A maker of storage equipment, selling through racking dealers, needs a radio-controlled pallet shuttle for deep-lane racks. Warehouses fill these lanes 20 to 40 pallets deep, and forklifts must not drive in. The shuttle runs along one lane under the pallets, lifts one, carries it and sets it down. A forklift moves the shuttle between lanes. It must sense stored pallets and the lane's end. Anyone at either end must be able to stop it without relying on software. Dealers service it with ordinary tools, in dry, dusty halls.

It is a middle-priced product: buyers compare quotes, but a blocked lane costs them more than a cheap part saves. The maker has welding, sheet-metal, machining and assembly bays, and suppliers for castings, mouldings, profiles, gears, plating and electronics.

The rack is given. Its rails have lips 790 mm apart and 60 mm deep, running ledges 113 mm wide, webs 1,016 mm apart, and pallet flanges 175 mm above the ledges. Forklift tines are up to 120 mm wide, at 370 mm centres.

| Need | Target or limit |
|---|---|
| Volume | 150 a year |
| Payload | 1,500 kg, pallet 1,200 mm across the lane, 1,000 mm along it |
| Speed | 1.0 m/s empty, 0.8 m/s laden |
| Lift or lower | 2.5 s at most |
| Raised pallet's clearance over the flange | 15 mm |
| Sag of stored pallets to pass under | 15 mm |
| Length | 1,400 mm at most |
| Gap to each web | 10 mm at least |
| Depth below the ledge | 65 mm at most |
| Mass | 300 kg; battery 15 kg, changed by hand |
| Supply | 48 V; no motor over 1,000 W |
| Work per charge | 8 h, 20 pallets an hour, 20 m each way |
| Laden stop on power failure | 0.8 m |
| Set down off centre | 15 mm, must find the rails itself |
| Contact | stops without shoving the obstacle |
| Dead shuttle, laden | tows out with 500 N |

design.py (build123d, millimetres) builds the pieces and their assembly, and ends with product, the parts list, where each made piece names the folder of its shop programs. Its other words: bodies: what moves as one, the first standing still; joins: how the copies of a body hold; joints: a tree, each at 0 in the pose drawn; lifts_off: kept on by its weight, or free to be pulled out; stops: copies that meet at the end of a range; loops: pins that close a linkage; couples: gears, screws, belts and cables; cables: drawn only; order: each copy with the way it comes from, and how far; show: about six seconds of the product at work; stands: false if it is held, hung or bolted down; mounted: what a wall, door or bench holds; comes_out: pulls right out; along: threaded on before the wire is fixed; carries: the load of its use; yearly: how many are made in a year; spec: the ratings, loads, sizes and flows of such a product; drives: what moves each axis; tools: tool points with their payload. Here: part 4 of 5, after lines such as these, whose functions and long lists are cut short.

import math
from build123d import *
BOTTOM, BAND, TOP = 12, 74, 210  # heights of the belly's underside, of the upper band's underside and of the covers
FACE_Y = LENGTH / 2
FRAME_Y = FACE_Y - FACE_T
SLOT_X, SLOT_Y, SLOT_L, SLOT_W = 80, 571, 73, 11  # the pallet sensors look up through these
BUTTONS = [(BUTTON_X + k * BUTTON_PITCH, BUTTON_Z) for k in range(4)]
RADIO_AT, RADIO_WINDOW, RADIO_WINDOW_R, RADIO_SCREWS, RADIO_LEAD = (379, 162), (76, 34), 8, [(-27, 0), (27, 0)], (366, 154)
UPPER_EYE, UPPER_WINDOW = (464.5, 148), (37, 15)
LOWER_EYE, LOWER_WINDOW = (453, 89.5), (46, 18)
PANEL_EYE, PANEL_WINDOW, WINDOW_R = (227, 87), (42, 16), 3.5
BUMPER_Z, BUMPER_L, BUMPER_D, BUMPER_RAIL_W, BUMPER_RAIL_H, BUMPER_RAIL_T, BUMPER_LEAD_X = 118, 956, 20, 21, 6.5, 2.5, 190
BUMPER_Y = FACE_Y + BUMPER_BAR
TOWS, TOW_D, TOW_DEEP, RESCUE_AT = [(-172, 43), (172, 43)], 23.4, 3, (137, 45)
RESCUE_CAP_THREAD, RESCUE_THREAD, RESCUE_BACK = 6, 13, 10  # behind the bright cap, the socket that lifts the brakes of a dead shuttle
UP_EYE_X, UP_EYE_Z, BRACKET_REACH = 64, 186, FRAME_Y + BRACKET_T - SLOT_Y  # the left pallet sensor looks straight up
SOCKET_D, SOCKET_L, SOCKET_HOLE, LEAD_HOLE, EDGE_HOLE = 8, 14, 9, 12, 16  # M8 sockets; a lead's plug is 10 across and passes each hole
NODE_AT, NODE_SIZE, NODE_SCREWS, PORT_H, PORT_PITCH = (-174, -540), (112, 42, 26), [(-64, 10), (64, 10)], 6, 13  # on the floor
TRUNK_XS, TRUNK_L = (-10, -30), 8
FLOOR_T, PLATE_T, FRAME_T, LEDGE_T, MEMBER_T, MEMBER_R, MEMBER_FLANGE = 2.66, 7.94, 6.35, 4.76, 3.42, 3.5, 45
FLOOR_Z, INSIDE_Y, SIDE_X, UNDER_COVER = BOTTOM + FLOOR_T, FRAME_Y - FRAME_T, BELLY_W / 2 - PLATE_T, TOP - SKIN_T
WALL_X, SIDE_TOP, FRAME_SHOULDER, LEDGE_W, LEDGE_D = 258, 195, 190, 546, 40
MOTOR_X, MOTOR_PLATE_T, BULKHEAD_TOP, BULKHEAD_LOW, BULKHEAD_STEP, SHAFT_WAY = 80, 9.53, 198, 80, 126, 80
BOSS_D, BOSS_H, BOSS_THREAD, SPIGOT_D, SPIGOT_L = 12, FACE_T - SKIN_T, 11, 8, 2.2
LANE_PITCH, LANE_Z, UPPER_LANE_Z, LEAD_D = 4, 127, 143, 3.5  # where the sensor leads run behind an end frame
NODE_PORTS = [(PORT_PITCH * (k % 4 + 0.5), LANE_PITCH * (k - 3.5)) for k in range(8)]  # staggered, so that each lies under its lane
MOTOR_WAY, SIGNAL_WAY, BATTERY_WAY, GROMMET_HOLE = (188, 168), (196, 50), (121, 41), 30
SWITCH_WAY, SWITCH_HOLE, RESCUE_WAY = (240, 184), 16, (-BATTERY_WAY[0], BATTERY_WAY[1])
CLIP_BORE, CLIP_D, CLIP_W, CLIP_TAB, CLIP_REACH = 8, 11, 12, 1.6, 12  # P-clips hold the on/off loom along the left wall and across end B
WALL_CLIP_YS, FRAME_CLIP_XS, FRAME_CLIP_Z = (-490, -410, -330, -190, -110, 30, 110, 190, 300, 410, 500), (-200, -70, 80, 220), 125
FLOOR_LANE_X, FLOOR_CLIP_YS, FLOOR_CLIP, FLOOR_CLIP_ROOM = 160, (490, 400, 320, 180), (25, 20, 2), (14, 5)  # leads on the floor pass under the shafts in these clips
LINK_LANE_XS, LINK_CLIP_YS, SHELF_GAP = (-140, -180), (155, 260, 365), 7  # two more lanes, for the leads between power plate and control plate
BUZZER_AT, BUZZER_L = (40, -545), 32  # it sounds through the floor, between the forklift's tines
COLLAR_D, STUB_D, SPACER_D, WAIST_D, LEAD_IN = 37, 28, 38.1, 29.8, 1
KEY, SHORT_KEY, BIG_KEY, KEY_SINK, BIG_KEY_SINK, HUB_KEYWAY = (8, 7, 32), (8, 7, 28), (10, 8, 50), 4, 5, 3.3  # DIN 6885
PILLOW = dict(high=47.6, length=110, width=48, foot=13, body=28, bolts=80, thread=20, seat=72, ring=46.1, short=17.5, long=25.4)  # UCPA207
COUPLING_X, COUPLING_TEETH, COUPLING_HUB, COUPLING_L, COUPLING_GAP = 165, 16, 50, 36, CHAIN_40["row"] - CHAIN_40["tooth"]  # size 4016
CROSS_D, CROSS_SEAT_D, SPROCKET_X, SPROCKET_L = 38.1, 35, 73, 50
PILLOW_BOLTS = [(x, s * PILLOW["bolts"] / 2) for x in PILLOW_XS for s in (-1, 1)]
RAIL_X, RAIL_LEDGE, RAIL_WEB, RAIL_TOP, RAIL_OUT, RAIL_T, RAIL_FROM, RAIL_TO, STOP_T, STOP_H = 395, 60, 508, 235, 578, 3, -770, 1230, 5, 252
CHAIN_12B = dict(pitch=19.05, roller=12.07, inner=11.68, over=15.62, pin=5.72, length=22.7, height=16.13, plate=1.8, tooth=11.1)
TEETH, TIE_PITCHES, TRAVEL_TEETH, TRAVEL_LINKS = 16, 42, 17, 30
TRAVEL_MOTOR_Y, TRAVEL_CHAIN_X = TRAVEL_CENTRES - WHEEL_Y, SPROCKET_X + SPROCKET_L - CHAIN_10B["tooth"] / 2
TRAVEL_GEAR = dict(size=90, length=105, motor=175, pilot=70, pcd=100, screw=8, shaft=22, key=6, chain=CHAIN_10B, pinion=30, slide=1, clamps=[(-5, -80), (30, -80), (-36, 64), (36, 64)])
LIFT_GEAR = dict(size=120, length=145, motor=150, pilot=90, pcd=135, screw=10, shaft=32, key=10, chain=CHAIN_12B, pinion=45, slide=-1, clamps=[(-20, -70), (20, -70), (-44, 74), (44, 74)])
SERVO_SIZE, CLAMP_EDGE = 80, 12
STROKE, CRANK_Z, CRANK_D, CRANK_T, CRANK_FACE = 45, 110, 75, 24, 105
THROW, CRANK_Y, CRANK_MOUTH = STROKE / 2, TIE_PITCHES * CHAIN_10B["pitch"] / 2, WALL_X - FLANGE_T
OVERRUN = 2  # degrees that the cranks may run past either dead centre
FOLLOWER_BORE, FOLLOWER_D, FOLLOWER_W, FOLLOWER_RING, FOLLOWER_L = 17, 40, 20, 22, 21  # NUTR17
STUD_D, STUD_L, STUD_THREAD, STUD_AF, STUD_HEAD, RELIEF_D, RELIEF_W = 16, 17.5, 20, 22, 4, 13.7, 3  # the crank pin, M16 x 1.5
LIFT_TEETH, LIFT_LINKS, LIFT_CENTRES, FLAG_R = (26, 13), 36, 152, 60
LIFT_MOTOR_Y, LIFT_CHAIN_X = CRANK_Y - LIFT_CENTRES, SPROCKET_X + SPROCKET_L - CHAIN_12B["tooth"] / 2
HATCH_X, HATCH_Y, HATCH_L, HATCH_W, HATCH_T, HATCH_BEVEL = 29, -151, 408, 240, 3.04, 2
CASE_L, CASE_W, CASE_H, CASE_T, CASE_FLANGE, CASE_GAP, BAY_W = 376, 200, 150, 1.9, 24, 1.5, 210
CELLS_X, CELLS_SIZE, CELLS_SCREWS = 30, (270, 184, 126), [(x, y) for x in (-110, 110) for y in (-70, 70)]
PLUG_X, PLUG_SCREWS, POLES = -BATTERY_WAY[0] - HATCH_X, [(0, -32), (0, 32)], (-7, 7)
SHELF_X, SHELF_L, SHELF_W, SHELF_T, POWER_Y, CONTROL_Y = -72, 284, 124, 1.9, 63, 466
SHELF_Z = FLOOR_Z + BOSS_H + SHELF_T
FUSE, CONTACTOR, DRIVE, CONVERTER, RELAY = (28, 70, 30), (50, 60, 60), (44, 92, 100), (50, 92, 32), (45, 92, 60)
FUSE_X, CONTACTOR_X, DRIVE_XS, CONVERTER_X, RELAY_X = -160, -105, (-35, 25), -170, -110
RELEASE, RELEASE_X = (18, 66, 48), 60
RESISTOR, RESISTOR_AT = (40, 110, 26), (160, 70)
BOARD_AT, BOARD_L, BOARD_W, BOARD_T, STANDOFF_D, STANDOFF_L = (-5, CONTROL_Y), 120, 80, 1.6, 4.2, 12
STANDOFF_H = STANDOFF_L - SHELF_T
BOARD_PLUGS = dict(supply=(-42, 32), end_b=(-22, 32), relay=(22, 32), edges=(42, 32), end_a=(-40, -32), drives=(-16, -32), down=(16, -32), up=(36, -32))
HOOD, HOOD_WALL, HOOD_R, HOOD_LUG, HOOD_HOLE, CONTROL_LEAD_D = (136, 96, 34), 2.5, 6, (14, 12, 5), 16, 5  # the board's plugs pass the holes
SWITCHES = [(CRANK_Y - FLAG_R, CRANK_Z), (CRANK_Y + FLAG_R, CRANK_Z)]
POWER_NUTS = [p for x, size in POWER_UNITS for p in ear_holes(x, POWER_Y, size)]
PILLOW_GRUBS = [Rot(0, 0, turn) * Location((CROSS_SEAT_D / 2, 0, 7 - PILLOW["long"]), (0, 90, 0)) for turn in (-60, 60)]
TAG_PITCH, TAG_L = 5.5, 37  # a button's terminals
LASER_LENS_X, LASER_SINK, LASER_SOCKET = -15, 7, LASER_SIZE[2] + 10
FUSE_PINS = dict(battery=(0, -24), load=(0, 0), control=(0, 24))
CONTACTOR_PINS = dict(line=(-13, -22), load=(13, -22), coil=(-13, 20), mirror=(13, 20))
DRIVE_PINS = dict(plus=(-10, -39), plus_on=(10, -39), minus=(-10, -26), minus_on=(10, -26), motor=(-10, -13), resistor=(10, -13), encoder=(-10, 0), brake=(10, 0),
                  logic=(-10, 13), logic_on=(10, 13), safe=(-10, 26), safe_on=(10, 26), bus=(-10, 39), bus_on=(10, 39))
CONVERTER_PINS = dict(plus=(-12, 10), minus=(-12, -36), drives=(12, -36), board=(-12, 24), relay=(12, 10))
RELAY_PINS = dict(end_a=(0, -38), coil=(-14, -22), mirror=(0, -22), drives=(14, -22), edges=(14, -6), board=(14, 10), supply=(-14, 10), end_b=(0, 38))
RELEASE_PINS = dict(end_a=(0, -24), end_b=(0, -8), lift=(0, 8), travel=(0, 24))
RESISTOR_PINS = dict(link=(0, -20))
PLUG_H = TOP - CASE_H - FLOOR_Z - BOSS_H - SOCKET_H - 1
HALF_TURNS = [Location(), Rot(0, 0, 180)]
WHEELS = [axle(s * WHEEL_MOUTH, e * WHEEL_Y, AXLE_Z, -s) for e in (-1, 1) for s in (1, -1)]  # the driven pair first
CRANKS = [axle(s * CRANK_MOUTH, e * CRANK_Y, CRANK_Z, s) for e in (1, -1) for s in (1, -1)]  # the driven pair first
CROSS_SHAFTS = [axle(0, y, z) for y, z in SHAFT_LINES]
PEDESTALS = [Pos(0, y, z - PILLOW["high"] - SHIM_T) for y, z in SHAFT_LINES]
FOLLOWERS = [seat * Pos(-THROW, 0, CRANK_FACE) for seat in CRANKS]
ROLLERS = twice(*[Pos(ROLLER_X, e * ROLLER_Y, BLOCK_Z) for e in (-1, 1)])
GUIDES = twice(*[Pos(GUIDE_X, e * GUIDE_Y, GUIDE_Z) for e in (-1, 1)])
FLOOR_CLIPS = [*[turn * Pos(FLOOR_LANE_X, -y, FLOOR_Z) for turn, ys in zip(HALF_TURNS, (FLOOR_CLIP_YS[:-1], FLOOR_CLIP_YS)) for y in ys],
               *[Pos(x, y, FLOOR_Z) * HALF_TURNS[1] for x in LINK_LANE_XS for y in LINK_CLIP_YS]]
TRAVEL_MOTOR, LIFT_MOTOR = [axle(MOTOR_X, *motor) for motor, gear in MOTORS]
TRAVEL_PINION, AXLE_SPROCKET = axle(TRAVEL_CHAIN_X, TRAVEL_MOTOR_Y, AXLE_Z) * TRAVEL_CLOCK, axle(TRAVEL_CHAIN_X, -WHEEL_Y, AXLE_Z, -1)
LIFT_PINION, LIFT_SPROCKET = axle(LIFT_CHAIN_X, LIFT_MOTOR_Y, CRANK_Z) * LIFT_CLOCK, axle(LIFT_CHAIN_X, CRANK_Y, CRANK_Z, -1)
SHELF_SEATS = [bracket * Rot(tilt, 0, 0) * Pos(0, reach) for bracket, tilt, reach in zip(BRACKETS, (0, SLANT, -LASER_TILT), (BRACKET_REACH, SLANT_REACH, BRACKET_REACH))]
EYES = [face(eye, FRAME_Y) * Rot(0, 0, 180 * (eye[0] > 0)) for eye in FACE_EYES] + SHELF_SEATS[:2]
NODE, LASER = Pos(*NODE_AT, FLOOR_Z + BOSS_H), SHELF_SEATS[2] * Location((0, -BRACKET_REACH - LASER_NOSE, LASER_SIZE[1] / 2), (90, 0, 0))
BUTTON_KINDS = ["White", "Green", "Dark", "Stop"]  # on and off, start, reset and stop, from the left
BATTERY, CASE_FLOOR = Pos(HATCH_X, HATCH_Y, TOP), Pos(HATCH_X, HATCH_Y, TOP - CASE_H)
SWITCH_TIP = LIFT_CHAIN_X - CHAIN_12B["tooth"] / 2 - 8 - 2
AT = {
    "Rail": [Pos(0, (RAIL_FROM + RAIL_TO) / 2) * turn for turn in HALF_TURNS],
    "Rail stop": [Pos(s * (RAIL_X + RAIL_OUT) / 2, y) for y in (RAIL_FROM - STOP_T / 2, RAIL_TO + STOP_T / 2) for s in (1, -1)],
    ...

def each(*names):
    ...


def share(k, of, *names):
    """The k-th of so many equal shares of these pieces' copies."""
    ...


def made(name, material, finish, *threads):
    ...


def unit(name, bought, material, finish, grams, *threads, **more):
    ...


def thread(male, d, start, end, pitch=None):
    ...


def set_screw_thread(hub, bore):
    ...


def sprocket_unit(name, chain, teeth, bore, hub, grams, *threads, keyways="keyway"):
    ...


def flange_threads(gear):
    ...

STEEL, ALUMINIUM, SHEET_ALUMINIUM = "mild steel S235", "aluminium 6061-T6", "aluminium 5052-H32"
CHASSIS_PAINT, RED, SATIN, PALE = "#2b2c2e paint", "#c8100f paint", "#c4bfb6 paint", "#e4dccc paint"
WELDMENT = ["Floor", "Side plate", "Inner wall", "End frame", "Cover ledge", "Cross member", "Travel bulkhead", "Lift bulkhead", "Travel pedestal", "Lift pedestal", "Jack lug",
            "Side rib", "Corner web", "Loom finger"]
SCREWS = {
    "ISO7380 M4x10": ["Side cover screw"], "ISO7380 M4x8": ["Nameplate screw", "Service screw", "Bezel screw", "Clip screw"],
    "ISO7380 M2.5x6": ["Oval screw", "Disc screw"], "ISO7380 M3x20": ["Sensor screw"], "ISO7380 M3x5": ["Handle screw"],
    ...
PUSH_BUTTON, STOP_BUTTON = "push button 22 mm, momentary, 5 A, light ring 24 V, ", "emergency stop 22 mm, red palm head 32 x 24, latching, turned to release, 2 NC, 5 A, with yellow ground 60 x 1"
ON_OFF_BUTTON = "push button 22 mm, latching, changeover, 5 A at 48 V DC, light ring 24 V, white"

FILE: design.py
BUTTON_UNITS = dict(zip(BUTTON_KINDS, [ON_OFF_BUTTON, PUSH_BUTTON + "green", PUSH_BUTTON + "blue", STOP_BUTTON]))
PHOTO_SENSOR, LASER_SENSOR = "photoelectric sensor 24 V PNP, range set to 2 m at most, 34 x 13 x 17, M8 socket", "laser distance sensor 24 V, 0.03 to 10 m, M8 socket"
BEARING, BIG_BEARING = "ball bearing 6206-2RS, 30 x 62 x 16", "ball bearing 6306-2RS, 30 x 72 x 19"
FOLLOWER, GUIDE_ROLLER = "yoke track roller NUTR17, 17 x 40 x 21", "polyurethane stud roller 62 x 24 with a tapered end, ball bearings, stud M12"
PILLOW_BLOCK, COUPLING = "tapped-base pillow block UCPA207, self-aligning, shaft 35, 47.6 high", "flexible chain coupling 4016, 386 N m, bores 28 with keyway"
WHEEL = "drive wheel 120 x 50, 550 kg, cast polyurethane 92 Shore A bonded to a cast iron centre, bore 30 H7 with keyway"
TRAVEL_UNIT = "brushless servo gearmotor 48 V 1000 W, 3000 rpm, safety encoder, spring brake 24 V 4 N m, planetary gearbox 16:1"
LIFT_UNIT = "brushless servo gearmotor 48 V 750 W, 3000 rpm, encoder, spring brake 24 V, planetary gearbox 100:1"

PIECES = {name: {"bought": standard, "finish": "zinc steel"} for standard, names in SCREWS.items() for name in names}
for entry in [
    *[made(name, STEEL, CHASSIS_PAINT) for name in WELDMENT + ["Deck channel", "Deck rib"]], made("Guide boss", "structural steel S355", CHASSIS_PAINT),
    made("Floor boss", STEEL, CHASSIS_PAINT), made("Battery pin", STEEL, CHASSIS_PAINT), made("Panel post", STEEL, RED),
    made("Travel motor plate", STEEL, "zinc steel"), made("Lift motor plate", STEEL, "zinc steel"), made("Pillow shim", "galvanised steel DX51D", "zinc steel"),
    made("Fork pad", "rubber", "black rubber"), made("Centre cover", "steel DC01", RED), made("End panel", "steel DC01", RED),
    made("Side cover", SHEET_ALUMINIUM, SATIN), made("Service cover", SHEET_ALUMINIUM, CHASSIS_PAINT), made("Plain cap", ALUMINIUM, SATIN), made("Radio cap", ALUMINIUM, SATIN),
    made("Belly plate", ALUMINIUM, "#8e8a82 paint"), made("Nameplate", "stainless steel 304", "stainless steel"),
    made("Bezel", SHEET_ALUMINIUM, "#85878a paint"), made("Number disc", "stainless steel 304", "stainless steel"),
    made("Oval cover", "ABS", "#c4bab2 plastic"), made("Bumper rail", "aluminium 6063-T6", "black anodised aluminium"), made("Bumper bar", "aluminium 6063-T6", "black anodised aluminium"),
    *[made(name, "steel DC01", "zinc steel") for name in ("Sensor bracket", "Slant bracket", "Laser bracket")],
    *[made(name, "structural steel S355", "blackened steel") for name in ("Bearing housing", "Wheel housing")],
    made("Bearing spacer", STEEL, "steel"), made("Wheel spacer", STEEL, "steel"), made("Cross shaft", "steel C45", "blackened steel"),
    *[made(name, "alloy steel 42CrMo4", "blackened steel") for name in ("Driven wheel shaft", "Idler wheel shaft")],
    *[made(name, "alloy steel 42CrMo4", "blackened steel", thread(False, STUD_D, (-THROW, 0, CRANK_FACE), (-THROW, 0, CRANK_FACE - STUD_THREAD))) for name in ("Driven crank", "Idler crank")],
    made("Crank pin", "alloy steel 42CrMo4", "blackened steel", thread(True, STUD_D, (0, 0, -RELIEF_W / 2), (0, 0, -STUD_L))),
    made("Wheel washer", "steel C45", "zinc steel"), made("Roller block", ALUMINIUM, "aluminium"), made("Guide block", ALUMINIUM, "grey anodised aluminium"),
    made("Deck beam", "wear steel 450 HB", CHASSIS_PAINT), made("Guide pin", "steel C45", "steel"), made("Tread plate", SHEET_ALUMINIUM, "aluminium"),
    *[made(name, SHEET_ALUMINIUM, PALE) for name in ("Battery lid", "Battery tub", "Battery end", "Battery rib")], made("Battery sleeve", ALUMINIUM, PALE),
    made("Board hood", "PA12", "grey plastic"), made("Hood gasket", "foam", "black rubber"),
    made("Power plate", "galvanised steel DX51D", "zinc steel"), made("Control plate", "galvanised steel DX51D", "zinc steel"), made("Controller board", "FR4", "green plastic"),
    made("Bush carrier", "steel C45", "blackened steel"), made("Carrier keeper", STEEL, "zinc steel"),
    unit("Rail", "pallet rack shuttle rail, galvanised, 3 mm", "steel", "zinc steel", 18400),
    unit("Rail stop", "pallet rack lane end plate, 5 mm", "steel", "#e04a10 paint", 1800),
    unit("Grommet", "rubber grommet for a 30 mm hole, 30 x 24, 3.5 mm panel", "rubber", "black rubber", 4, flexible=True),
    unit("Switch grommet", "rubber grommet for a 16 mm hole, 16 x 10, 3.5 mm panel", "rubber", "black rubber", 1.3, flexible=True),
    unit("Lead grommet", "rubber grommet for a 16 mm hole, 16 x 12, 6.4 mm panel", "rubber", "black rubber", 1.4, flexible=True),
    unit("Hood grommet", "slit sealing grommet for a 16 mm hole and a 5 mm cable, 2.5 mm panel", "rubber", "black rubber", 1.6, flexible=True),
    unit("Side grommet", "rubber grommet for a 20 mm hole, 20 x 15, 8 mm panel", "rubber", "black rubber", 2.3, flexible=True),
    unit("Cable tie", "cable tie 3.6 x 140, nylon, 180 N", "PA6", "white plastic", 0.7, flexible=True),
    unit("Loom clip", "rubber-lined P-clip DIN 3016, 8 x 12, for M4", "steel", "zinc steel", 4),
    unit("Floor clip", "self-adhesive cable clip 25 x 20, nylon, for leads 14 x 5", "PA6", "white plastic", 1.8),
    unit("Belly washer", "large washer ISO 7093 M6, 6.4 x 18 x 1.6", "steel", "zinc steel", 2.8),
    {"Battery foot": {"bought": "FOOT 20x10", "finish": "black rubber"}},
    unit("Tow plug", "nylon blanking plug M16 x 1.5", "PA6", "black plastic", 4, thread(True, 16, (0, 0, 0), (0, 0, -12))),
    unit("Buzzer", "stainless panel buzzer 22 mm, 24 V 0.5 W", "stainless steel 304", "stainless steel", 35, thread(True, 22, (0, 0, 0), (0, 0, -18))),
    unit("Rescue cap", "stainless blanking cap M22 x 1, turned by hand", "stainless steel 304", "stainless steel", 29, thread(True, 22, (0, 0, 0), (0, 0, -RESCUE_CAP_THREAD))),
    unit("Rescue socket", "panel socket, 4 poles, keyed, 24 V 4 A, body M22 x 1", "brass", "nickel", 40, thread(True, 22, (0, 0, 0), (0, 0, -RESCUE_THREAD))),
    unit("Safety edge", "safety edge 20 x 14, 956 long, 8k2, with end caps", "rubber EPDM", "#d8b400 plastic", 190),
    *[unit(f"{kind} button", bought, "stainless steel 304", "stainless steel", 31, thread(True, 22, (0, 0, 0), (0, 0, -16))) for kind, bought in BUTTON_UNITS.items() if kind != "Stop"],
    unit("Stop button", STOP_BUTTON, "PA6", "red plastic", 40, thread(True, 22, (0, 0, 0), (0, 0, -16))), unit("Stop ring", STOP_BUTTON, "PC", "yellow plastic", 3),
    *[unit(f"{kind} ring", BUTTON_UNITS[kind], "PC", finish, 1) for kind, finish in zip(BUTTON_KINDS, ("white plastic", "#5fc890 plastic", "#4a4640 plastic"))],
    *[unit(name, "panel nut M22 x 1, 25 across flats", "brass", "nickel", 5, thread(False, 22, (0, 0, 0), (0, 0, 3))) for name in ("Button nut", "Buzzer nut")],
    unit("Photo sensor", PHOTO_SENSOR, "PBT-GF30", "#241a18 plastic", 14), unit("Photo sensor lens", PHOTO_SENSOR, "acrylic", "#f02a20 plastic", 0.1),
    unit("Laser sensor", LASER_SENSOR, "PC", "black plastic", 80), unit("Laser sensor lens", LASER_SENSOR, "acrylic", "#8a1810 plastic", 0.2),
    unit("Radio", "radio transceiver 433 MHz, 24 V 0.5 W, with built-in aerial and M8 socket", "ABS", "black plastic", 25),
    unit("Bus node", "RS-485 I/O node 24 V 2 W, 16 M8 ports, edge, stop and reset loops passed through", "PBT-GF30", "#3a6ea5 plastic", 280),
    unit("Bearing outer ring", BEARING, "bearing steel 100Cr6", "bright steel", 100), unit("Bearing inner ring", BEARING, "bearing steel 100Cr6", "bright steel", 100),
    unit("Wheel bearing outer ring", BIG_BEARING, "bearing steel 100Cr6", "bright steel", 175), unit("Wheel bearing inner ring", BIG_BEARING, "bearing steel 100Cr6", "bright steel", 175),
    unit("Pillow block", PILLOW_BLOCK, "cast iron", "green paint", 1450, *[thread(False, 14, (-PILLOW["high"], y, 0), (PILLOW["thread"] - PILLOW["high"], y, 0)) for x, y in PILLOW_BOLTS[:2]]),
    unit("Pillow block ring", PILLOW_BLOCK, "bearing steel 100Cr6", "bright steel", 216, *[thread(False, 8, (grub * Pos(0, 0, 5.5)).position, grub.position) for grub in PILLOW_GRUBS]),
    unit("Wheel hub", WHEEL, "cast iron", "grey paint", 1650), unit("Wheel tread", WHEEL, "polyurethane", "#d2491e plastic", 220),
    unit("Wheel circlip", "bore circlip DIN 472 72 x 2.5, groove 75 x 2.65", "spring steel", "blackened steel", 18, flexible=True),
    unit("Bore circlip", "bore circlip DIN 472 62 x 2, groove 65 x 2.15", "spring steel", "blackened steel", 12, flexible=True),
    unit("Shaft circlip", "shaft circlip DIN 471 30 x 1.5, groove 28.6 x 1.6", "spring steel", "blackened steel", 3.2, flexible=True),
    *[unit(name, f"parallel key DIN6885 {form} {w} x {h} x {length}, steel C45", "steel C45", "bright steel", grams)
      for name, form, (w, h, length), grams in (("Wheel key", "A", KEY, 13.3), ("Tie key", "A", SHORT_KEY, 11.5), ("Coupling key", "B", KEY, 14), ("Sprocket key", "A", BIG_KEY, 30))],
    sprocket_unit("Tie sprocket", "10B", TEETH, STUB_D, 58, 610), sprocket_unit("Travel pinion", "10B", TRAVEL_TEETH, TRAVEL_GEAR["shaft"], 58, 720),
    sprocket_unit("Axle sprocket", "10B", TRAVEL_TEETH, CROSS_SEAT_D, 58, 830, keyways="two keyways"), sprocket_unit("Lift pinion", "12B", LIFT_TEETH[1], LIFT_GEAR["shaft"], 58, 790),
    sprocket_unit("Lift sprocket", "12B", LIFT_TEETH[0], CROSS_SEAT_D, 66, 2230, thread(False, 8, (0, -FLAG_R, CHAIN_12B["tooth"] / 2), (0, -FLAG_R, -CHAIN_12B["tooth"] / 2)), keyways="two keyways"),
    unit("Tie chain", "roller chain 10B-1, simplex, 100 pitches", "steel", "grey steel", 1510),
    unit("Travel chain", "roller chain 10B-1, simplex, 30 pitches", "steel", "grey steel", 450),
    unit("Lift chain", "roller chain 12B-1, simplex, 36 pitches", "steel", "grey steel", 830),
    unit("Follower ring", FOLLOWER, "bearing steel 100Cr6", "bright steel", 25), unit("Follower roller", FOLLOWER, "bearing steel 100Cr6", "bright steel", 122),
    unit("Roller stud", GUIDE_ROLLER, "steel", "bright steel", 85, thread(True, 12, (0, 0, 0), (0, 0, -20))),
    unit("Guide roller", GUIDE_ROLLER, "polyurethane on steel", "#d2491e plastic", 225),
    unit("Coupling hub", COUPLING, "steel C45", "blackened steel", 420, set_screw_thread(COUPLING_HUB, STUB_D)), unit("Coupling chain", COUPLING, "steel", "grey steel", 260),
    unit("Travel gearmotor", TRAVEL_UNIT, "steel and aluminium", "#33363a paint", 7300, *flange_threads(TRAVEL_GEAR)), unit("Travel motor shaft", TRAVEL_UNIT, "steel", "bright steel", 500),
    unit("Lift gearmotor", LIFT_UNIT, "steel and aluminium", "#33363a paint", 11800, *flange_threads(LIFT_GEAR)), unit("Lift motor shaft", LIFT_UNIT, "steel", "bright steel", 990),
    unit("Proximity switch", "inductive proximity switch M12, 24 V PNP, range 4 mm", "brass", "nickel", 30, thread(True, 12, (0, 0, 0), (0, 0, -45), 1)),
    unit("Guide bush", "wrapped composite bush 25 x 28 x 20", "mild steel strip with sintered bronze and PTFE lining", "tin-plated steel", 18.7),
    unit("Handle", "recessed spring handle 104 x 77", "stainless steel 304", "stainless steel", 150),
    unit("Cell module", "LiFePO4 battery module 48 V 30 Ah, 100 A, with protection board and thermistors", "lithium iron phosphate cells", "#2f62b0 plastic", 11000, *[thread(False, 5, (x, y, 0), (x, y, 10)) for x, y in CELLS_SCREWS]),
    unit("Battery plug", "blind-mate power plug, 2 touch-proof sleeves, 100 A", "PBT-GF30", "black plastic", 60, *[thread(False, 4, (x, y, 0), (x, y, -PLUG_H)) for x, y in PLUG_SCREWS]),
    unit("Battery socket", "blind-mate power socket, 2 floating pins, 100 A", "PBT-GF30", "black plastic", 65),
    unit("Fuse holder", "fuse holder 58 V with fuses 60 A slow and 5 A", "PBT-GF30", "black plastic", 110),
    unit("Contactor", "DC contactor 48 V 100 A with precharge resistor and mirror contact, coil 24 V 3 W", "PBT-GF30", "#d9d9d4 plastic", 380),
    unit("Servo drive", "servo drive 48 V, 30 A, 90 A peak, RS-485, with 24 V logic supply, brake output with external loop, brake chopper that runs from the DC link, quick-stop input, safe direction and two-channel safe torque off", "aluminium", "#1f2022 paint", 650),
    unit("Brake resistor", "aluminium-clad brake resistor 1.2 ohm, 100 W, 3 kW for 1 s, with thermostat", "aluminium", "aluminium", 230),
    unit("Converter", "DC-DC converter 48 V to 24 V, 100 W", "aluminium", "aluminium", 260),
    unit("Safety relay", "configurable two-channel safety relay 24 V 3 W, with an input for the stop buttons and one for each 8k2 edge, monitored reset, resume and feedback, "
         "two safe-direction outputs, prompt and 1 s delayed contacts", "PA6", "yellow plastic", 230),
    unit("Release relay", "relay module, two double-pole changeover relays 5 A, coils 24 V 0.4 W", "PA6", "green plastic", 60),
]:
    PIECES.update(entry)


def bearings(k, ring):
    """The inner or outer rings in cartridge k, from its mouth inward: 0 to 3 carry wheels, 4 to 7 cranks."""
    return [f"Wheel bearing {ring} ring-{k + 1}", f"Bearing {ring} ring-{k + 1}"] if k < 4 else [f"Bearing {ring} ring-{2 * k - 3 + n}" for n in (0, 1)]


def turning(k):
    """What turns with the shaft of cartridge k."""
    own = [SHAFTS[k], SPACERS[k], f"Shaft circlip-{k + 1}", *bearings(k, "inner")]
    if k < 4:
        return own + share(k, 4, "Wheel key", "Wheel hub", "Wheel tread", "Wheel washer", "Wheel screw")
    return own + share(k - 4, 4, "Tie key", "Tie sprocket", "Tie set screw", "Crank pin", "Follower ring")


SHAFTS = each("Driven wheel shaft", "Idler wheel shaft", "Driven crank", "Idler crank")
HOUSINGS, SPACERS, BORE_CLIPS = each("Wheel housing", "Bearing housing"), each("Wheel spacer", "Bearing spacer"), each("Wheel circlip", "Bore circlip")
CROSS = ["Cross shaft", "Pillow block ring", "Pillow set screw", "Sprocket key", "Coupling key", "Coupling hub", "Coupling set screw", "Coupling chain"]
DECK = ["Deck channel", "Deck beam", "Deck rib", "Guide boss", "Guide pin", "Tread plate", "Tread screw", "Tread nut"]
SIDES, CRANK_BODIES = ["right", "left"], ["lift shaft", "lift shaft", "right crank", "left crank"]
MOVING = {
    "drive axle": [*share(0, 2, *CROSS), *turning(0), *turning(1), "Axle sprocket-1", "Set screw-2"],
    "right idler": turning(2),
    "left idler": turning(3),
    "travel motor": ["Travel motor shaft-1", "Travel pinion-1", "Set screw-1"],
    "lift motor": ["Lift motor shaft-1", "Lift pinion-1", "Set screw-3"],
    "lift shaft": [*share(1, 2, *CROSS), *turning(4), *turning(5), "Lift sprocket-1", "Set screw-4", "Flag screw-1"],
    "right crank": turning(6),
    "left crank": turning(7),
    **{f"{name} deck": share(k, 2, *DECK) for k, name in enumerate(SIDES)},
    **{f"follower {k + 1}": share(k, 4, "Follower roller") for k in range(4)},
    **{f"guide roller {k + 1}": share(k, 4, "Guide roller") for k in range(4)},
    "battery": each("Battery tub", "Battery end", "Battery rib", "Battery sleeve", "Battery lid", "Lid screw", "Lid nut", "Battery foot", "Handle", "Handle screw",
                    "Cell module", "Cell screw", "Battery plug", "Plug screw"),
}
RACK = each("Rail", "Rail stop")  # bolted to the uprights of the rack
TAKEN = {copy for copies in [RACK, *MOVING.values()] for copy in copies}


def hinge(name, moves, place, axis=(1, 0, 0), on="chassis", **more):
    return {"name": name, "type": "hinge", "on": on, "moves": moves, "at": list(place.position), "axis": list(axis), **more}


def welds(a, *others):
    return [[a, b, "weld"] for b in others]


def clinched(sheets, *nuts):
    """Each of these sheets takes an equal share of the nuts."""
    return [[nut, sheet, "press"] for k, sheet in enumerate(sheets) for nut in share(k, len(sheets), *nuts)]


ON_POWER, ON_CONTROL = slice(len(POWER_NUTS)), slice(len(POWER_NUTS), None)  # each plate's unit nuts and screws
NOSE = BUMPER_Y + BUMPER_RAIL_H + BUMPER_D / 2
TRAVEL = [RAIL_FROM + NOSE, RAIL_TO - NOSE]

# The chassis and the decks are MAG welded, the panel posts are stud welded and the battery case is TIG welded.
# Every screw on a shaft, wheel, crank, gearmotor, housing or block is set in threadlocker, which has no join here
JOINS = [
    *welds("Floor-1", *each("Side plate", "Inner wall", "End frame", "Cross member", "Travel bulkhead", "Lift bulkhead", "Travel pedestal", "Lift pedestal", "Floor boss", "Battery pin")),
    *[join for k in (1, 2) for join in welds(f"End frame-{k}", *each("Side plate", "Inner wall"), f"Cover ledge-{k}")],
    *[join for k in (1, 2) for join in welds(f"Cross member-{k}", *each("Inner wall"))],
    *welds("Travel bulkhead-1", "Cross member-2", "End frame-1", "Travel pedestal-1"), *welds("Lift bulkhead-1", "Cross member-1", "End frame-2", "Lift pedestal-1"),
    *[[plate, lug, "weld"] for plate, lug in zip(each("Inner wall", "Lift bulkhead"), each("Jack lug"))],
    *[join for k in (0, 1) for join in welds(f"Side plate-{k + 1}", *share(k, 2, "Side rib")) + welds(f"End panel-{k + 1}", *share(k, 2, "Panel post")) + welds(f"Deck channel-{k + 1}", *share(k, 2, "Guide boss", "Deck beam", "Deck rib"))],
    *[join for k in (0, 1) for web in share(k, 2, "Corner web") for join in welds(web, "Floor-1", f"Inner wall-{k + 1}", f"Side plate-{k + 1}")],
    *[join for k in (0, 1) for join in welds(f"End frame-{k + 1}", *share(k, 2, "Loom finger")) + welds(f"Deck beam-{k + 1}", *share(k, 2, "Deck rib")[:2])],
    *[join for k in (0, 1) for rib, boss in zip(share(k, 2, "Deck rib")[1::-1], share(k, 2, "Guide boss")) for join in welds(rib, boss)],
    *clinched(each("Cover ledge"), "Ledge nut"), *clinched(each("Cross member"), "Member nut"), *clinched(each("End panel"), "Bezel nut", "Disc nut", "Bumper nut"),
    *clinched([f"{name} bracket-{k}" for k in (1, 2) for name in ("Sensor", "Slant", "Laser")], "Bracket nut"),
    *clinched(each("Deck channel"), "Tread nut"), *clinched(each("Battery end"), "Lid nut"),
    *[[nut, plate, "press"] for plate, its in (("Power plate-1", ON_POWER), ("Control plate-1", ON_CONTROL)) for nut in each("Unit nut")[its]],
    *[[foot, "Battery tub-1", "glue"] for foot in each("Battery foot")],
    *[[tie, finger, "tie"] for tie, finger in zip(each("Cable tie"), each("Loom finger"))],
    *[[grommet, f"Side plate-{k + 1}", "snap"] for k in (0, 1) for grommet in share(k, 2, "Side grommet")],
    *welds("Battery tub-1", *each("Battery end", "Battery sleeve")), *welds("Battery end-1", "Battery rib-1"),
    *[[pad, "Floor-1", "glue"] for pad in each("Fork pad") + each("Floor clip")[:len(FLOOR_CLIPS)]],
    *[[clip, "Lift pedestal-1", "glue"] for clip in each("Floor clip")[len(FLOOR_CLIPS):]],
    *[[f"Grommet-{k + 1}", f"Cross member-{k // 4 + 1}", "snap"] for k in range(7)],
    *[[f"Switch grommet-{k}", f"Cross member-{k}", "snap"] for k in (1, 2)],
    *[[grommet, "Board hood-1", "snap"] for grommet in each("Hood grommet")], ["Hood gasket-1", "Control plate-1", "glue"],
    *[[f"Lead grommet-{k}", f"End frame-{k}", "snap"] for k in (1, 2)],

    *[[f"Safety edge-{k}", f"Bumper rail-{k}", "snap"] for k in (1, 2)],
    *[[f"Guide pin-{k}", f"Guide boss-{k}", "press"] for k in range(1, 5)],
    *[[standoff, "Control plate-1", "press"] for standoff in each("Standoff")],
    *[join for k in range(8) for join in ([BORE_CLIPS[k], HOUSINGS[k], "snap"], [f"Shaft circlip-{k + 1}", SHAFTS[k], "snap"])],
    *[[bush, seat, "press"] for k in range(4) for bush, seat in zip(share(k, 4, "Guide bush"), share(k, 4, "Bush carrier", "Guide block"))],
    *[[ring, SHAFTS[k], "press"] for k in range(8) for ring in bearings(k, "inner")],
]


# ---------------------------------------------------------------- order of assembly
def put(copies, way=None, travel=None, **more):
    return {"put": [copies] if isinstance(copies, str) else copies, **({"from": list(way), "travel": travel} if way else {}), **more}


def lowered(copies, way, travel, aside=0):
    """Let down into the open chassis, so far aside along the lane, then pushed against this way into its seat."""
    return put(copies, path=[[travel * c for c in way], *[[0, aside, 0]] * bool(aside), [0, 0, TOP]])


def group(name, *steps):
    return {"group": name, "steps": list(steps)}


ABOVE, BELOW, RIGHT, LEFT, FORE, AFT = (0, 0, 1), (0, 0, -1), (1, 0, 0), (-1, 0, 0), (0, -1, 0), (0, 1, 0)


def end_steps(k):
    """Sensors first, then the face that hides them; k is 0 at end A."""
    out, inward = (0, 2 * k - 1, 0), (0, 1 - 2 * k, 0)
    mine = lambda *names: share(k, 2, *names)
    eyes, lenses, screws, bracket_screws = mine("Photo sensor"), mine("Photo sensor lens"), mine("Sensor screw"), mine("Bracket screw")
    buttons, nuts = [f"{kind} {part}-{k + 1}" for kind in BUTTON_KINDS for part in ("button", "ring")], mine("Bracket nut")
    normals = [(HALF_TURNS[k] * seat).z_axis.direction for seat in SHELF_SEATS]
    shelves = [("Sensor", [eyes[6], lenses[6]], screws[12:14]), ("Slant", [eyes[7], lenses[7]], screws[14:]), ("Laser", mine("Laser sensor", "Laser sensor lens"), mine("Laser screw"))]
    return [
        put(mine("Buzzer"), BELOW, 40), put(mine("Buzzer nut"), ABOVE, 40),
        put(mine("Lead grommet"), out, 30), put(eyes[:6] + lenses[:6], out, 30), put(screws[:12], out, 30),
        *[group(f"{name} bracket {k + 1}", put(mine(f"{name} bracket")), put(nuts[2 * n:2 * n + 2], -normal, 10), put(sensor, normal, 30), put(its_screws, normal, 40))
          for n, ((name, sensor, its_screws), normal) in enumerate(zip(shelves, normals))],
        put(f"@Sensor bracket {k + 1}", path=[[0, 0, 4], [0, 40 * out[1], 0]]), put(bracket_screws[:2], out, 30),
        put(f"@Slant bracket {k + 1}", path=[[0, 0, -8], [0, 70 * inward[1], 0], [0, 0, TOP]]), put(f"@Laser bracket {k + 1}", inward, 70), put(bracket_screws[2:], inward, 60),
        put(mine("Radio"), out, 30), put(mine("Radio screw"), out, 30),
        put(mine("Bus node"), path=[[0, 0, 40], [0, 60 * inward[1], 0], [0, 0, TOP]]), put(mine("Node screw"), ABOVE, 30),
        put(mine("Belly plate"), out, 30), lowered(mine("Rescue socket"), inward, 60),
        put(mine("Belly washer", "Tow plug", "Rescue cap", "Nameplate"), out, 50), put(mine("Belly screw", "Nameplate screw"), out, 30),
        put(mine("Plain cap", "Radio cap"), out, 40), put(mine("Cap screw"), inward, 30), put(mine("Oval cover"), out, 30), put(mine("Oval screw"), out, 30),
        group(f"panel {k + 1}", put(mine("End panel")), put(mine("Panel post", "Bezel nut", "Disc nut", "Bumper nut"), inward, 30),
              put(buttons, out, 50), put(mine("Button nut"), inward, 50),
              put(mine("Bezel", "Number disc"), out, 30), put(mine("Bezel screw", "Disc screw"), out, 30)),
        put(f"@panel {k + 1}", out, 60), put(mine("Panel screw"), inward, 50),
        put(mine("Bumper bar"), out, 30), put(mine("Bumper rail"), out, 30), put(mine("Bumper screw"), out, 40), put(mine("Safety edge"), out, 30),
    ]


def coupling_steps(n, way):
    """The n-th coupling hub, slid on from this way."""
    return [put(f"Coupling key-{n}", ABOVE, 20), put(f"Coupling hub-{n}", way, 50), put(f"Coupling set screw-{n}", ABOVE, 30)]


def cartridge_steps(k):
    s = 1 - 2 * (k % 2)
    outboard, inboard = (s, 0, 0), (-s, 0, 0)
    mouth = outboard if k < 4 else inboard
    near, far = [list(rings) for rings in zip(bearings(k, "inner"), bearings(k, "outer"))]
    bench = [put(HOUSINGS[k]), put(far, mouth, 130), put(SPACERS[k], mouth, 110), put(near, mouth, 40), put(BORE_CLIPS[k], mouth, 20), put(SHAFTS[k], outboard, 250), put(f"Shaft circlip-{k + 1}", inboard, 170)]
    cartridge, coupling = f"cartridge {k + 1}", coupling_steps(k + k % 2 + 1, inboard) * (k % 4 < 2)
    if k < 4:
        return [group(cartridge, *bench, put(f"Wheel key-{k + 1}", ABOVE, 20)), put(f"@{cartridge}", mouth, 260), put(share(k, 4, "Wheel housing screw"), mouth, 30), *coupling]
    return [
        group(cartridge, *bench, put(f"Tie key-{k - 3}", ABOVE, 20), put(f"Tie sprocket-{k - 3}", inboard, 80), put(f"Tie set screw-{k - 3}", ABOVE, 30), *coupling),
        lowered(f"@{cartridge}", mouth, 95, -35 * (k > 5)), put(share(k - 4, 4, "Housing washer"), outboard, 150), put(share(k - 4, 4, "Housing screw"), outboard, 150),
    ]


def jack_steps(n):
    return [group(f"jack {n}", put(f"Jack screw-{n}"), put(f"Jack nut-{n}", FORE, 30)), put(f"@jack {n}", AFT, 35)]


def side_steps(k):
    s = 1 - 2 * k
    mine = lambda *names: share(k, 2, *names)
    steps = jack_steps(k + 1)
    for n in (2 * k, 2 * k + 1):
        bushes = share(n, 4, "Guide bush")
        steps += [
            group(f"guide roller {n + 1}", put(f"Roller block-{n + 1}"), put(share(n, 4, "Roller stud", "Guide roller"), BELOW, 30)),
            put(f"@guide roller {n + 1}", path=[[-s * 21, 0, 0], [0, 0, 220]]),
            group(f"carrier {n + 1}", put(f"Bush carrier-{n + 1}"), put(bushes[0], ABOVE, 30)),
            group(f"guide {n + 1}", put(f"Guide block-{n + 1}"), put(bushes[1], ABOVE, 30), put(f"@carrier {n + 1}", BELOW, 30),
                  put(f"Carrier keeper-{n + 1}", BELOW, 20), put(share(n, 4, "Keeper screw"), BELOW, 20)),
            put(f"@guide {n + 1}", ABOVE, 140),
        ]
    return [*steps, put(mine("Roller block screw", "Guide block screw"), (s, 0, 0), 30)]  # the guide blocks' screws are drawn tight, from outside, once the deck has been run up and down


def drive_steps(k, name, pinion, sprocket):
    """A gearmotor on its plate, its cross shaft in its pillow blocks, and the chains of drive and couplings."""
    mine = lambda *names: share(k, 2, *names)
    keys, blocks = mine("Sprocket key"), [share(2 * k + n, 4, "Pillow block", "Pillow block ring") for n in (0, 1)]
    grubs = [put(screw, place.z_axis.direction, 20) for screw, place in zip(mine("Pillow set screw"), AT["Pillow set screw"][4 * k:])]
    return [
        group(f"{name} drive", put([f"{name} gearmotor-1", f"{name} motor shaft-1"]), put(f"{name} motor plate-1", RIGHT, 90), put(each(f"{name} motor screw"), RIGHT, 30),
              put(pinion, RIGHT, 50), put(f"Set screw-{2 * k + 1}", (LIFT_PINION if k else TRAVEL_PINION).x_axis.direction, 30)),
        put(f"@{name} drive", path=[[0, -2, 0], [0, 0, 200]]), lowered(mine("Clamp washer"), RIGHT, 90, -5), put(mine("Clamp screw"), RIGHT, 90), *jack_steps(3) * k,
        group(f"{name} cross shaft", put(mine("Cross shaft")), put(blocks[0], RIGHT, 140), put(blocks[1], LEFT, 100), *grubs,
              put(keys[0], ABOVE, 20), put(keys[1], path=[[0, 0, -10], [100, 0, 0]]), put(sprocket, RIGHT, 100), put(f"Set screw-{2 * k + 2}", ABOVE, 30), *[put("Flag screw-1", LEFT, 20)] * k,
              *coupling_steps(4 * k + 2, RIGHT), *coupling_steps(4 * k + 4, LEFT)),
        put(mine("Pillow shim"), ABOVE, 200), put(f"@{name} cross shaft", ABOVE, 200), put(mine("Pillow washer"), BELOW, 70), put(mine("Pillow screw"), BELOW, 70),
        put(mine("Coupling chain"), in_place="wound"), put(f"{name} chain-1", in_place="wound"),
    ]


def deck_steps(k):
    outboard = (1 - 2 * k, 0, 0)
    mine = lambda *names: share(k, 2, *names)
    return [
        group(f"deck {k + 1}", put(mine("Deck channel")), put(mine("Tread nut", "Guide boss"), BELOW, 50), put(mine("Deck rib"), BELOW, 50), put(mine("Deck beam"), BELOW, 50),
              put(mine("Guide pin"), BELOW, 50), put(mine("Tread plate"), ABOVE, 20), put(mine("Tread screw"), ABOVE, 20)),
        put(f"@deck {k + 1}", ABOVE, 200), put([f"{name}-{n}" for n in (k + 1, k + 3) for name in ("Follower ring", "Follower roller")], outboard, 60),
        put([f"Crank pin-{n}" for n in (k + 1, k + 3)], outboard, 60),
        put(mine("Service cover"), path=[[30 * outboard[0], 0, 0], [0, 0, -10], [100 * outboard[0], 0, 0]]), put(mine("Service screw"), outboard, 130),
        put(mine("Side cover"), outboard, 60), put(mine("Side cover screw"), outboard, 20),
    ]


def wheel_steps(k):
    outboard = (1 - 2 * (k % 2), 0, 0)
    return [put(share(k, 4, "Wheel hub", "Wheel tread"), outboard, 100), put(f"Wheel washer-{k + 1}", outboard, 30), put(f"Wheel screw-{k + 1}", outboard, 30)]


SHUTTLE_STEPS = [
    *[group(f"{name} {k + 1}", put(f"{name}-{k + 1}"), put(share(k, 2, nut), BELOW, 10))
      for name, nut in (("Cross member", "Member nut"), ("Cover ledge", "Ledge nut"), ("Battery end", "Lid nut")) for k in (0, 1)],
    put("Floor-1"), put(each("Floor boss", "Battery pin", "Inner wall"), ABOVE, 40), put(["@Cross member 1", "@Cross member 2"], ABOVE, 220),
    put("Travel bulkhead-1", path=[[0, -60, 0], [0, 0, 220]]), put("Lift bulkhead-1", path=[[0, 60, 0], [0, 0, 220]]),
    put("End frame-1", FORE, 30), put("End frame-2", AFT, 30), put(each("Travel pedestal", "Lift pedestal", "Jack lug", "Corner web", "Loom finger"), ABOVE, 200),
    put("Side plate-1", RIGHT, 120), put("Side plate-2", LEFT, 120), put(["@Cover ledge 1", "@Cover ledge 2"], ABOVE, 30),
    put(share(0, 2, "Side rib", "Side grommet"), RIGHT, 30), put(share(1, 2, "Side rib", "Side grommet"), LEFT, 30),
    put(each("Fork pad"), BELOW, 20), put(each("Floor clip"), ABOVE, 200),
    put([*each("Grommet")[:4], "Switch grommet-1"], AFT, 20), put([*each("Grommet")[4:], "Switch grommet-2"], FORE, 20),
    *end_steps(0), *end_steps(1), *side_steps(0), *side_steps(1),
    *[s for k in range(8) for s in cartridge_steps(k)], *[s for k in range(4) for s in wheel_steps(k)],
    group("power plate", put("Power plate-1"), put(each("Unit nut")[ON_POWER], BELOW, 10), put(each("Fuse holder", "Contactor", "Servo drive", "Release relay"), ABOVE, 20),
          put(each("Unit screw")[ON_POWER], ABOVE, 110)),
    group("control plate", put("Control plate-1"), put(each("Standoff") + each("Unit nut")[ON_CONTROL], BELOW, 20), put(each("Converter", "Safety relay"), ABOVE, 20), put(each("Unit screw")[ON_CONTROL], ABOVE, 70),
          put(each("Controller board", "Hood gasket"), ABOVE, 20), put(each("Board screw"), ABOVE, 20), put("Board hood-1", ABOVE, 40), put(each("Hood screw", "Hood grommet"), ABOVE, 40)),
    put(["@power plate", "Battery socket-1", "Brake resistor-1"], ABOVE, 200), put("@control plate", path=[[0, 0, 30], [0, -10, 0], [0, 0, 200]]),
    put(each("Plate screw", "Socket screw", "Resistor screw"), ABOVE, 30),
    *drive_steps(0, "Travel", "Travel pinion-1", "Axle sprocket-1"), *drive_steps(1, "Lift", "Lift pinion-1", "Lift sprocket-1"),
    put(each("Proximity switch"), LEFT, 80), put(each("Switch nut"), LEFT, 60),
    put(each("Tie chain"), in_place="threaded"), put(each("Cable tie"), in_place="tied"),
    *[put(each(name)[:len(WALL_CLIP_YS)], RIGHT, 20) for name in ("Loom clip", "Clip screw")],
    *[lowered(each(name)[len(WALL_CLIP_YS):], FORE, 55) for name in ("Loom clip", "Clip screw")],
    *deck_steps(0), *deck_steps(1),
    put("Centre cover-1", ABOVE, 40), put(each("Cover screw"), ABOVE, 20),
    group("battery", put("Battery tub-1"), put(["@Battery end 1", "@Battery end 2", *each("Battery sleeve")], ABOVE, 160), put("Battery rib-1", LEFT, 20),
          put(each("Battery plug", "Battery foot"), BELOW, 30), put(each("Plug screw"), ABOVE, 20),
          put("Cell module-1", path=[[-5, 0, 0], [0, 0, 160]]), put(each("Cell screw"), BELOW, 20),
          put("Battery lid-1", ABOVE, 20), put(each("Handle", "Lid screw"), ABOVE, 20), put(each("Handle screw"), ABOVE, 20)),
    put("@battery", ABOVE, 200),
]


# ---------------------------------------------------------------- wiring
def lead(d, points, finish="black rubber", body="chassis"):
    """A cable through these corners, each rounded to 3.3 diameters."""
    points = [Vector(p) for p in points]
    points = [p for p, q in zip(points, [None] + points) if q is None or (p - q).length > 0.01]
    ways = [(q - p).normalized() for p, q in zip(points, points[1:])]
    through = [(points[0], ways[0])]
    for corner, u, v in zip(points[1:], ways, ways[1:]):
        cut = 3.3 * d * math.tan(math.radians(u.get_angle(v)) / 2)
        through += [(corner - u * cut, u), (corner + v * cut, v)]
    through.append((points[-1], ways[-1]))
    return {"d": d, "finish": finish, "through": [[body, [round(c, 2) for c in p], [round(c, 4) for c in way]] for p, way in through]}


def arch(a, b, z):
    return [a, (a[0], a[1], z), (b[0], b[1], z), b]


def terminals(x, y, size, pins, base=SHELF_Z):
    return {name: (x + px, y + py, base + size[2]) for name, (px, py) in pins.items()}


def end_leads(k):
    """From each sensor and button of one end to a port of its bus node; each lead keeps to its own lane."""
    def back(point, y, aside=0):
        return lambda lane, run: [(point[0], -y, point[1]), (point[0], lane, point[1]), (point[0] + aside, lane, run)]

    def slanted(seat, length):
        start, way = (seat * Pos(0, 0, -length)).position, -seat.z_axis.direction
        return lambda lane, run: [start, start + way * ((lane - start.Y) / way.Y), (start.X, lane, run)]

    def upright(lane, run):
        return [(-UP_EYE_X, -SLOT_Y, UP_EYE_Z - SOCKET_L), (-UP_EYE_X, -SLOT_Y, run), (-UP_EYE_X, lane, run)]

    def buzzer(lane, run):
        return [(*BUZZER_AT, BOTTOM + BUZZER_L), (*BUZZER_AT, 60), (BUZZER_AT[0], lane, 90), (BUZZER_AT[0], lane, run)]

    eye = lambda point, s, inward=0: (back((s * point[0], point[1]), FRAME_Y - SOCKET_L, -s * inward), LANE_Z)
    white, green, dark, stop = [(back((x, z - TAG_PITCH * (n == 0)), FACE_Y - TAG_L), UPPER_LANE_Z - 1) for n, (x, z) in enumerate(BUTTONS)]
    right_side = [eye(UPPER_EYE, 1, 20), eye(LOWER_EYE, 1), eye(RADIO_LEAD, 1), (back((BUMPER_LEAD_X, BUMPER_Z), BUMPER_Y + BUMPER_RAIL_T), BUMPER_Z), eye(PANEL_EYE, 1),
                  (slanted(EYES[7], SOCKET_L), LANE_Z), (slanted(LASER, LASER_SOCKET), LANE_Z), (buzzer, LANE_Z)]
    left_side = [eye(UPPER_EYE, -1, 20), eye(LOWER_EYE, -1), dark, stop, green, eye(PANEL_EYE, -1), white, (upright, UPPER_LANE_Z - 1)]
    leads = []
    for s, starts in ((1, right_side), (-1, left_side)):
        for (start, run), (px, py) in zip(starts, NODE_PORTS):
            x, lane, z = (NODE * Pos(s * px, py, NODE_SIZE[2] + PORT_H)).position
            leads.append(lead(LEAD_D, [(HALF_TURNS[k] * Pos(p)).position for p in [*start(lane, run), (x, lane, run), (x, lane, z)]], "grey plastic"))
    return leads


FLOOR_LANE_Z, ABREAST = FLOOR_Z + FLOOR_CLIP[2] + FLOOR_CLIP_ROOM[1] / 2, 4.4  # three leads lie side by side in a floor clip
PAIRED = 1.35  # two leads share a P-clip, each this far off its middle both ways


def on_off_leads(feed, converter):
    """The two white buttons work as two-way switches: fuse to A, a pair from A to B, B to the converter, and its return to the battery socket.
    They lie in clips on the floor, the left wall and end frame B, and change level only beyond the chains' ends."""
    (button_x, button_z), tag_y, (way_x, way_z), floor = BUTTONS[0], FACE_Y - TAG_L, SWITCH_WAY, FLOOR_LANE_Z
    wall_x, frame_y, plus, minus = CLIP_D / 2 - WALL_X, INSIDE_Y - CLIP_D / 2, converter["plus"], converter["minus"]
    shifted = lambda points, by: [Vector(p) + (by, 0, by) for p in points]
    members = [HATCH_Y + s * (BAY_W + MEMBER_T) / 2 for s in (-1, 1)]
    wall = [(wall_x, WALL_CLIP_YS[0] - CLIP_W, way_z), *[(x, y + dy, way_z) for y in members for x, dy in ((wall_x, -52), (-way_x, -12), (-way_x, 12), (wall_x, 52))]]
    from_a = lambda tag, by: [(button_x, -tag_y, button_z + tag), (button_x, 20 - tag_y, button_z + tag), *shifted(wall, by)]

    def to_b(tag, by):
        x, y, z = -button_x - 30 - 2 * by, frame_y + by, button_z + tag
        corner = [(wall_x, y, way_z), (wall_x, y, FRAME_CLIP_Z)]
        return [*shifted(corner, by), (x, y, FRAME_CLIP_Z + by), (x, y, z), (x, tag_y - 25, z), (-button_x, tag_y - 25, z), (-button_x, tag_y, z)]

    x, z, drop, rise = wall_x + PAIRED, way_z + PAIRED, POWER_Y + SHELF_W / 2 + SHELF_GAP, minus[1] + 10
    lane, beside, (pole_x, pole_z) = -FLOOR_LANE_X - ABREAST, SHELF_X - SHELF_L / 2 - 12, (4 - BATTERY_WAY[0], BATTERY_WAY[1] - 6)
    return [
        lead(3.5, [*arch(feed, (-FLOOR_LANE_X, drop, floor), 85), (-FLOOR_LANE_X, rise, floor), (x + 3, rise, floor), (x + 3, rise, z), (x, rise - 22, z), *from_a(TAG_PITCH, PAIRED)[::-1]], "red plastic"),
        lead(4, [*from_a(0, -PAIRED), *to_b(TAG_PITCH, -PAIRED)]),
        lead(3.5, [*to_b(0, PAIRED)[::-1], (x, plus[1], z), (*plus[:2], z), plus], "red plastic"),
        lead(3.5, [(pole_x, HATCH_Y + 22, pole_z), (pole_x, -28, pole_z), (lane, 0, floor), (lane, minus[1], floor), *arch((beside, minus[1], floor), minus, 90)]),
    ]


def rescue_leads(release):
    """From the socket at each end along the floor to the release relay."""
    (x, z), y, (way_x, way_z), floor = RESCUE_AT, FRAME_Y - RESCUE_BACK, BATTERY_WAY, FLOOR_LANE_Z
    down = lambda s, lane: [(s * x, -s * y, z), (s * x, s * (12 - y), z), (s * lane, s * (44 - y), floor)]
    to_member = [(FLOOR_LANE_X, -302, floor), (way_x, -274, way_z)]
    return [
        lead(CONTROL_LEAD_D, [*down(1, FLOOR_LANE_X), *to_member, (way_x, -15, way_z), (way_x, -15, 108), *arch((RELEASE_X, -15, 108), release["end_a"], 108)], "blue plastic"),
        lead(CONTROL_LEAD_D, [*down(-1, FLOOR_LANE_X - ABREAST), (ABREAST - FLOOR_LANE_X, 22, floor), *arch((MOTOR_X, 22, floor), release["end_b"], 125)], "blue plastic"),
    ]


def link_leads(lane, *links):
    """From the control plate to the power plate, side by side in floor clips under the lift's coupling and motor. Each is (d, finish, start, height over it, end, height over it)."""
    rise, drop = CONTROL_Y - SHELF_W / 2 - SHELF_GAP, POWER_Y + SHELF_W / 2 + SHELF_GAP
    sizes, leads = [link[0] for link in links], []
    gap = (FLOOR_CLIP_ROOM[0] - sum(sizes)) / (len(sizes) + 1)
    for k, (d, finish, start, start_z, end, end_z) in enumerate(links):
        x = lane - FLOOR_CLIP_ROOM[0] / 2 + (k + 1) * gap + sum(sizes[:k]) + d / 2
        leads.append(lead(d, [*arch(start, (x, rise, FLOOR_LANE_Z), start_z), *arch((x, drop, FLOOR_LANE_Z), end, end_z)], finish))
    return leads


def wiring():
    fuse, contactor = terminals(FUSE_X, POWER_Y, FUSE, FUSE_PINS), terminals(CONTACTOR_X, POWER_Y, CONTACTOR, CONTACTOR_PINS)
    travel, lift = [terminals(x, POWER_Y, DRIVE, DRIVE_PINS) for x in DRIVE_XS]
    converter, relay = terminals(CONVERTER_X, CONTROL_Y, CONVERTER, CONVERTER_PINS), terminals(RELAY_X, CONTROL_Y, RELAY, RELAY_PINS)
    board, resistor = terminals(*BOARD_AT, (0, 0, STANDOFF_H + BOARD_T), BOARD_PLUGS), terminals(*RESISTOR_AT, RESISTOR, RESISTOR_PINS, FLOOR_Z + BOSS_H)
    release = terminals(RELEASE_X, POWER_Y, RELEASE, RELEASE_PINS)
    over = lambda p, z: [(p[0], p[1], z), p]
    black, red, orange, green, violet, yellow, grey = "black rubber", *[f"{colour} plastic" for colour in ("red", "orange", "green", "violet", "yellow", "grey")]
    plug_x, plug_z, case_z, d = HATCH_X + PLUG_X, CRANK_Z + SERVO_SIZE / 2 + 16, TOP - CASE_H, CONTROL_LEAD_D
    battery = lambda x, end, z: [(plug_x + x, HATCH_Y + 22, BATTERY_WAY[1]), (plug_x + x, -12, BATTERY_WAY[1]), (plug_x + x, -12, z), *over(end, z)]
    cells = lambda x, z: [(plug_x + x, HATCH_Y, case_z + 10), (plug_x + x, HATCH_Y, case_z + z), (HATCH_X + CELLS_X - CELLS_SIZE[0] / 2, HATCH_Y, case_z + z)]
    to_travel = lambda start, x: [start, (start[0], start[1], MOTOR_WAY[1]), (x, start[1], MOTOR_WAY[1]), (x, TRAVEL_MOTOR_Y + 15, MOTOR_WAY[1])]
    (bus_x, stop_x), node_y, low = [NODE_AT[0] + x for x in TRUNK_XS], NODE_AT[1] + NODE_SIZE[1] / 2 + TRUNK_L, SIGNAL_WAY[1]
    near = lambda x, lane, y, z, end: [(x, node_y, low), (x, node_y + 40, low), (lane, node_y + 100, low), (lane, y, low), (lane, y, z), *over(end, z)]
    far = lambda x, y, z, end: [(-x, -node_y, low), (-x, y, low), (-x, y, z), *over(end, z)]
    down, up = [(SWITCH_TIP - 51, y, z) for y, z in SWITCHES]
    under_shaft = [(board["down"][0], y, PEDESTALS[1].position.Z + FLOOR_LANE_Z - FLOOR_Z) for y in (down[1], up[1])]
    return [
        lead(7, cells(POLES[0], 90), red, "battery"), lead(7, cells(POLES[1], 60), body="battery"),
        lead(7, battery(POLES[0], fuse["battery"], 110), red), lead(7, battery(POLES[1], travel["minus"], 172)),
        lead(7, arch(fuse["load"], contactor["line"], 128), red), lead(7, arch(contactor["load"], travel["plus"], 159), red),
        lead(6, arch(travel["plus_on"], lift["plus"], 156), red), lead(6, arch(travel["minus_on"], lift["minus"], 156)), lead(5, arch(lift["resistor"], resistor["link"], 152)),
        lead(9, to_travel(travel["motor"], 5 - MOTOR_WAY[0]), orange), lead(6, to_travel(travel["encoder"], -5 - MOTOR_WAY[0]), green),
        lead(9, arch(lift["motor"], (-MOTOR_WAY[0], LIFT_MOTOR_Y - 7, plug_z), 201), orange), lead(6, arch(lift["encoder"], (-MOTOR_WAY[0], LIFT_MOTOR_Y + 8, plug_z), 192), green),
        *on_off_leads(fuse["control"], converter),
        *rescue_leads(release), lead(3.5, arch(release["travel"], travel["brake"], 166)), lead(3.5, arch(release["lift"], lift["brake"], 158)),
        *link_leads(LINK_LANE_XS[0], (5, yellow, relay["drives"], 135, travel["safe"], 162),
                    (4, black, relay["coil"], 116, contactor["coil"], 112), (4, black, relay["mirror"], 116, contactor["mirror"], 112)),
        *link_leads(LINK_LANE_XS[1], (4, black, converter["drives"], 85, travel["logic"], 162), (d, black, board["drives"], 96, travel["bus"], 152)),
        lead(4, arch(travel["logic_on"], lift["logic"], 152)), lead(5, arch(travel["safe_on"], lift["safe"], 152), yellow), lead(d, arch(travel["bus_on"], lift["bus"], 152)),
        lead(d, arch(converter["board"], board["supply"], 135)), lead(5, arch(converter["relay"], relay["supply"], 115)), lead(d, arch(board["relay"], relay["board"], 118)),
        lead(d, arch(board["edges"], relay["edges"], 128)),
        lead(d, near(bus_x, 4 - SIGNAL_WAY[0], 395, 108, board["end_a"]), violet), lead(5, near(stop_x, -4 - SIGNAL_WAY[0], 403, 125, relay["end_a"]), yellow),
        lead(d, far(bus_x, 465, 104, board["end_b"]), violet), lead(5, far(stop_x, 490, 146, relay["end_b"]), yellow),
        lead(d, [down, (board["down"][0], *down[1:]), under_shaft[0], *arch(under_shaft[1], board["down"], up[2])], grey),
        lead(d, [up, (board["up"][0], *up[1:]), *over(board["up"], up[2])], grey),
        *end_leads(0), *end_leads(1),
    ]


product = {
    "name": "Two-way pallet shuttle",
    "yearly": 150,
    "pieces": PIECES,
    "bodies": {"rack": RACK, "chassis": [copy for copy in each(*AT) if copy not in TAKEN], **MOVING},
    "joins": JOINS,
    "joints": [
        {"name": "travel", "type": "slide", "on": "rack", "moves": "chassis", "at": [0, 0, RAIL_LEDGE], "axis": [0, 1, 0], "range": TRAVEL, "lifts_off": True},
        hinge("drive axle", "drive axle", CROSS_SHAFTS[0]), hinge("right idler", "right idler", WHEELS[2]), hinge("left idler", "left idler", WHEELS[3]),
        hinge("travel motor", "travel motor", TRAVEL_MOTOR),
        hinge("lift", "lift shaft", CROSS_SHAFTS[1], (-1, 0, 0), range=[-OVERRUN, 180 + OVERRUN]),  # this way round, the tie chains pull with their upper strands
        hinge("lift motor", "lift motor", LIFT_MOTOR),
        hinge("right crank", "right crank", CRANKS[2]), hinge("left crank", "left crank", CRANKS[3]),
        *[{"name": f"{name} deck", "type": "slide", "on": "chassis", "moves": f"{name} deck", "at": list(GUIDES[2 * k].position), "axis": [0, 0, 1], "range": [0, STROKE]} for k, name in enumerate(SIDES)],
        *[hinge(f"follower {k + 1}", f"follower {k + 1}", FOLLOWERS[k], on=CRANK_BODIES[k]) for k in range(4)],
        *[hinge(f"guide roller {k + 1}", f"guide roller {k + 1}", ROLLERS[k], (0, 0, 1)) for k in range(4)],  # they turn only when the shuttle drifts against a rail
        {"name": "battery", "type": "slide", "on": "chassis", "moves": "battery", "at": list(BATTERY.position), "axis": [0, 0, 1], "range": [0, 180], "comes_out": True},
    ],
    "stops": [
        {"joint": "travel", "at": TRAVEL[0], "between": ["Safety edge-1", "Rail stop-1"]},
        {"joint": "travel", "at": TRAVEL[1], "between": ["Safety edge-2", "Rail stop-3"]},
        {"joint": "battery", "at": 0, "between": ["Battery lid-1", "Centre cover-1"]},
    ],
    "loops": [{"type": "slot", "between": [f"{SIDES[k % 2]} deck", f"follower {k + 1}"], "at": list((FOLLOWERS[k] * Pos(0, 0, FOLLOWER_L / 2)).position), "axis": [1, 0, 0], "along": [0, 1, 0]} for k in range(4)],
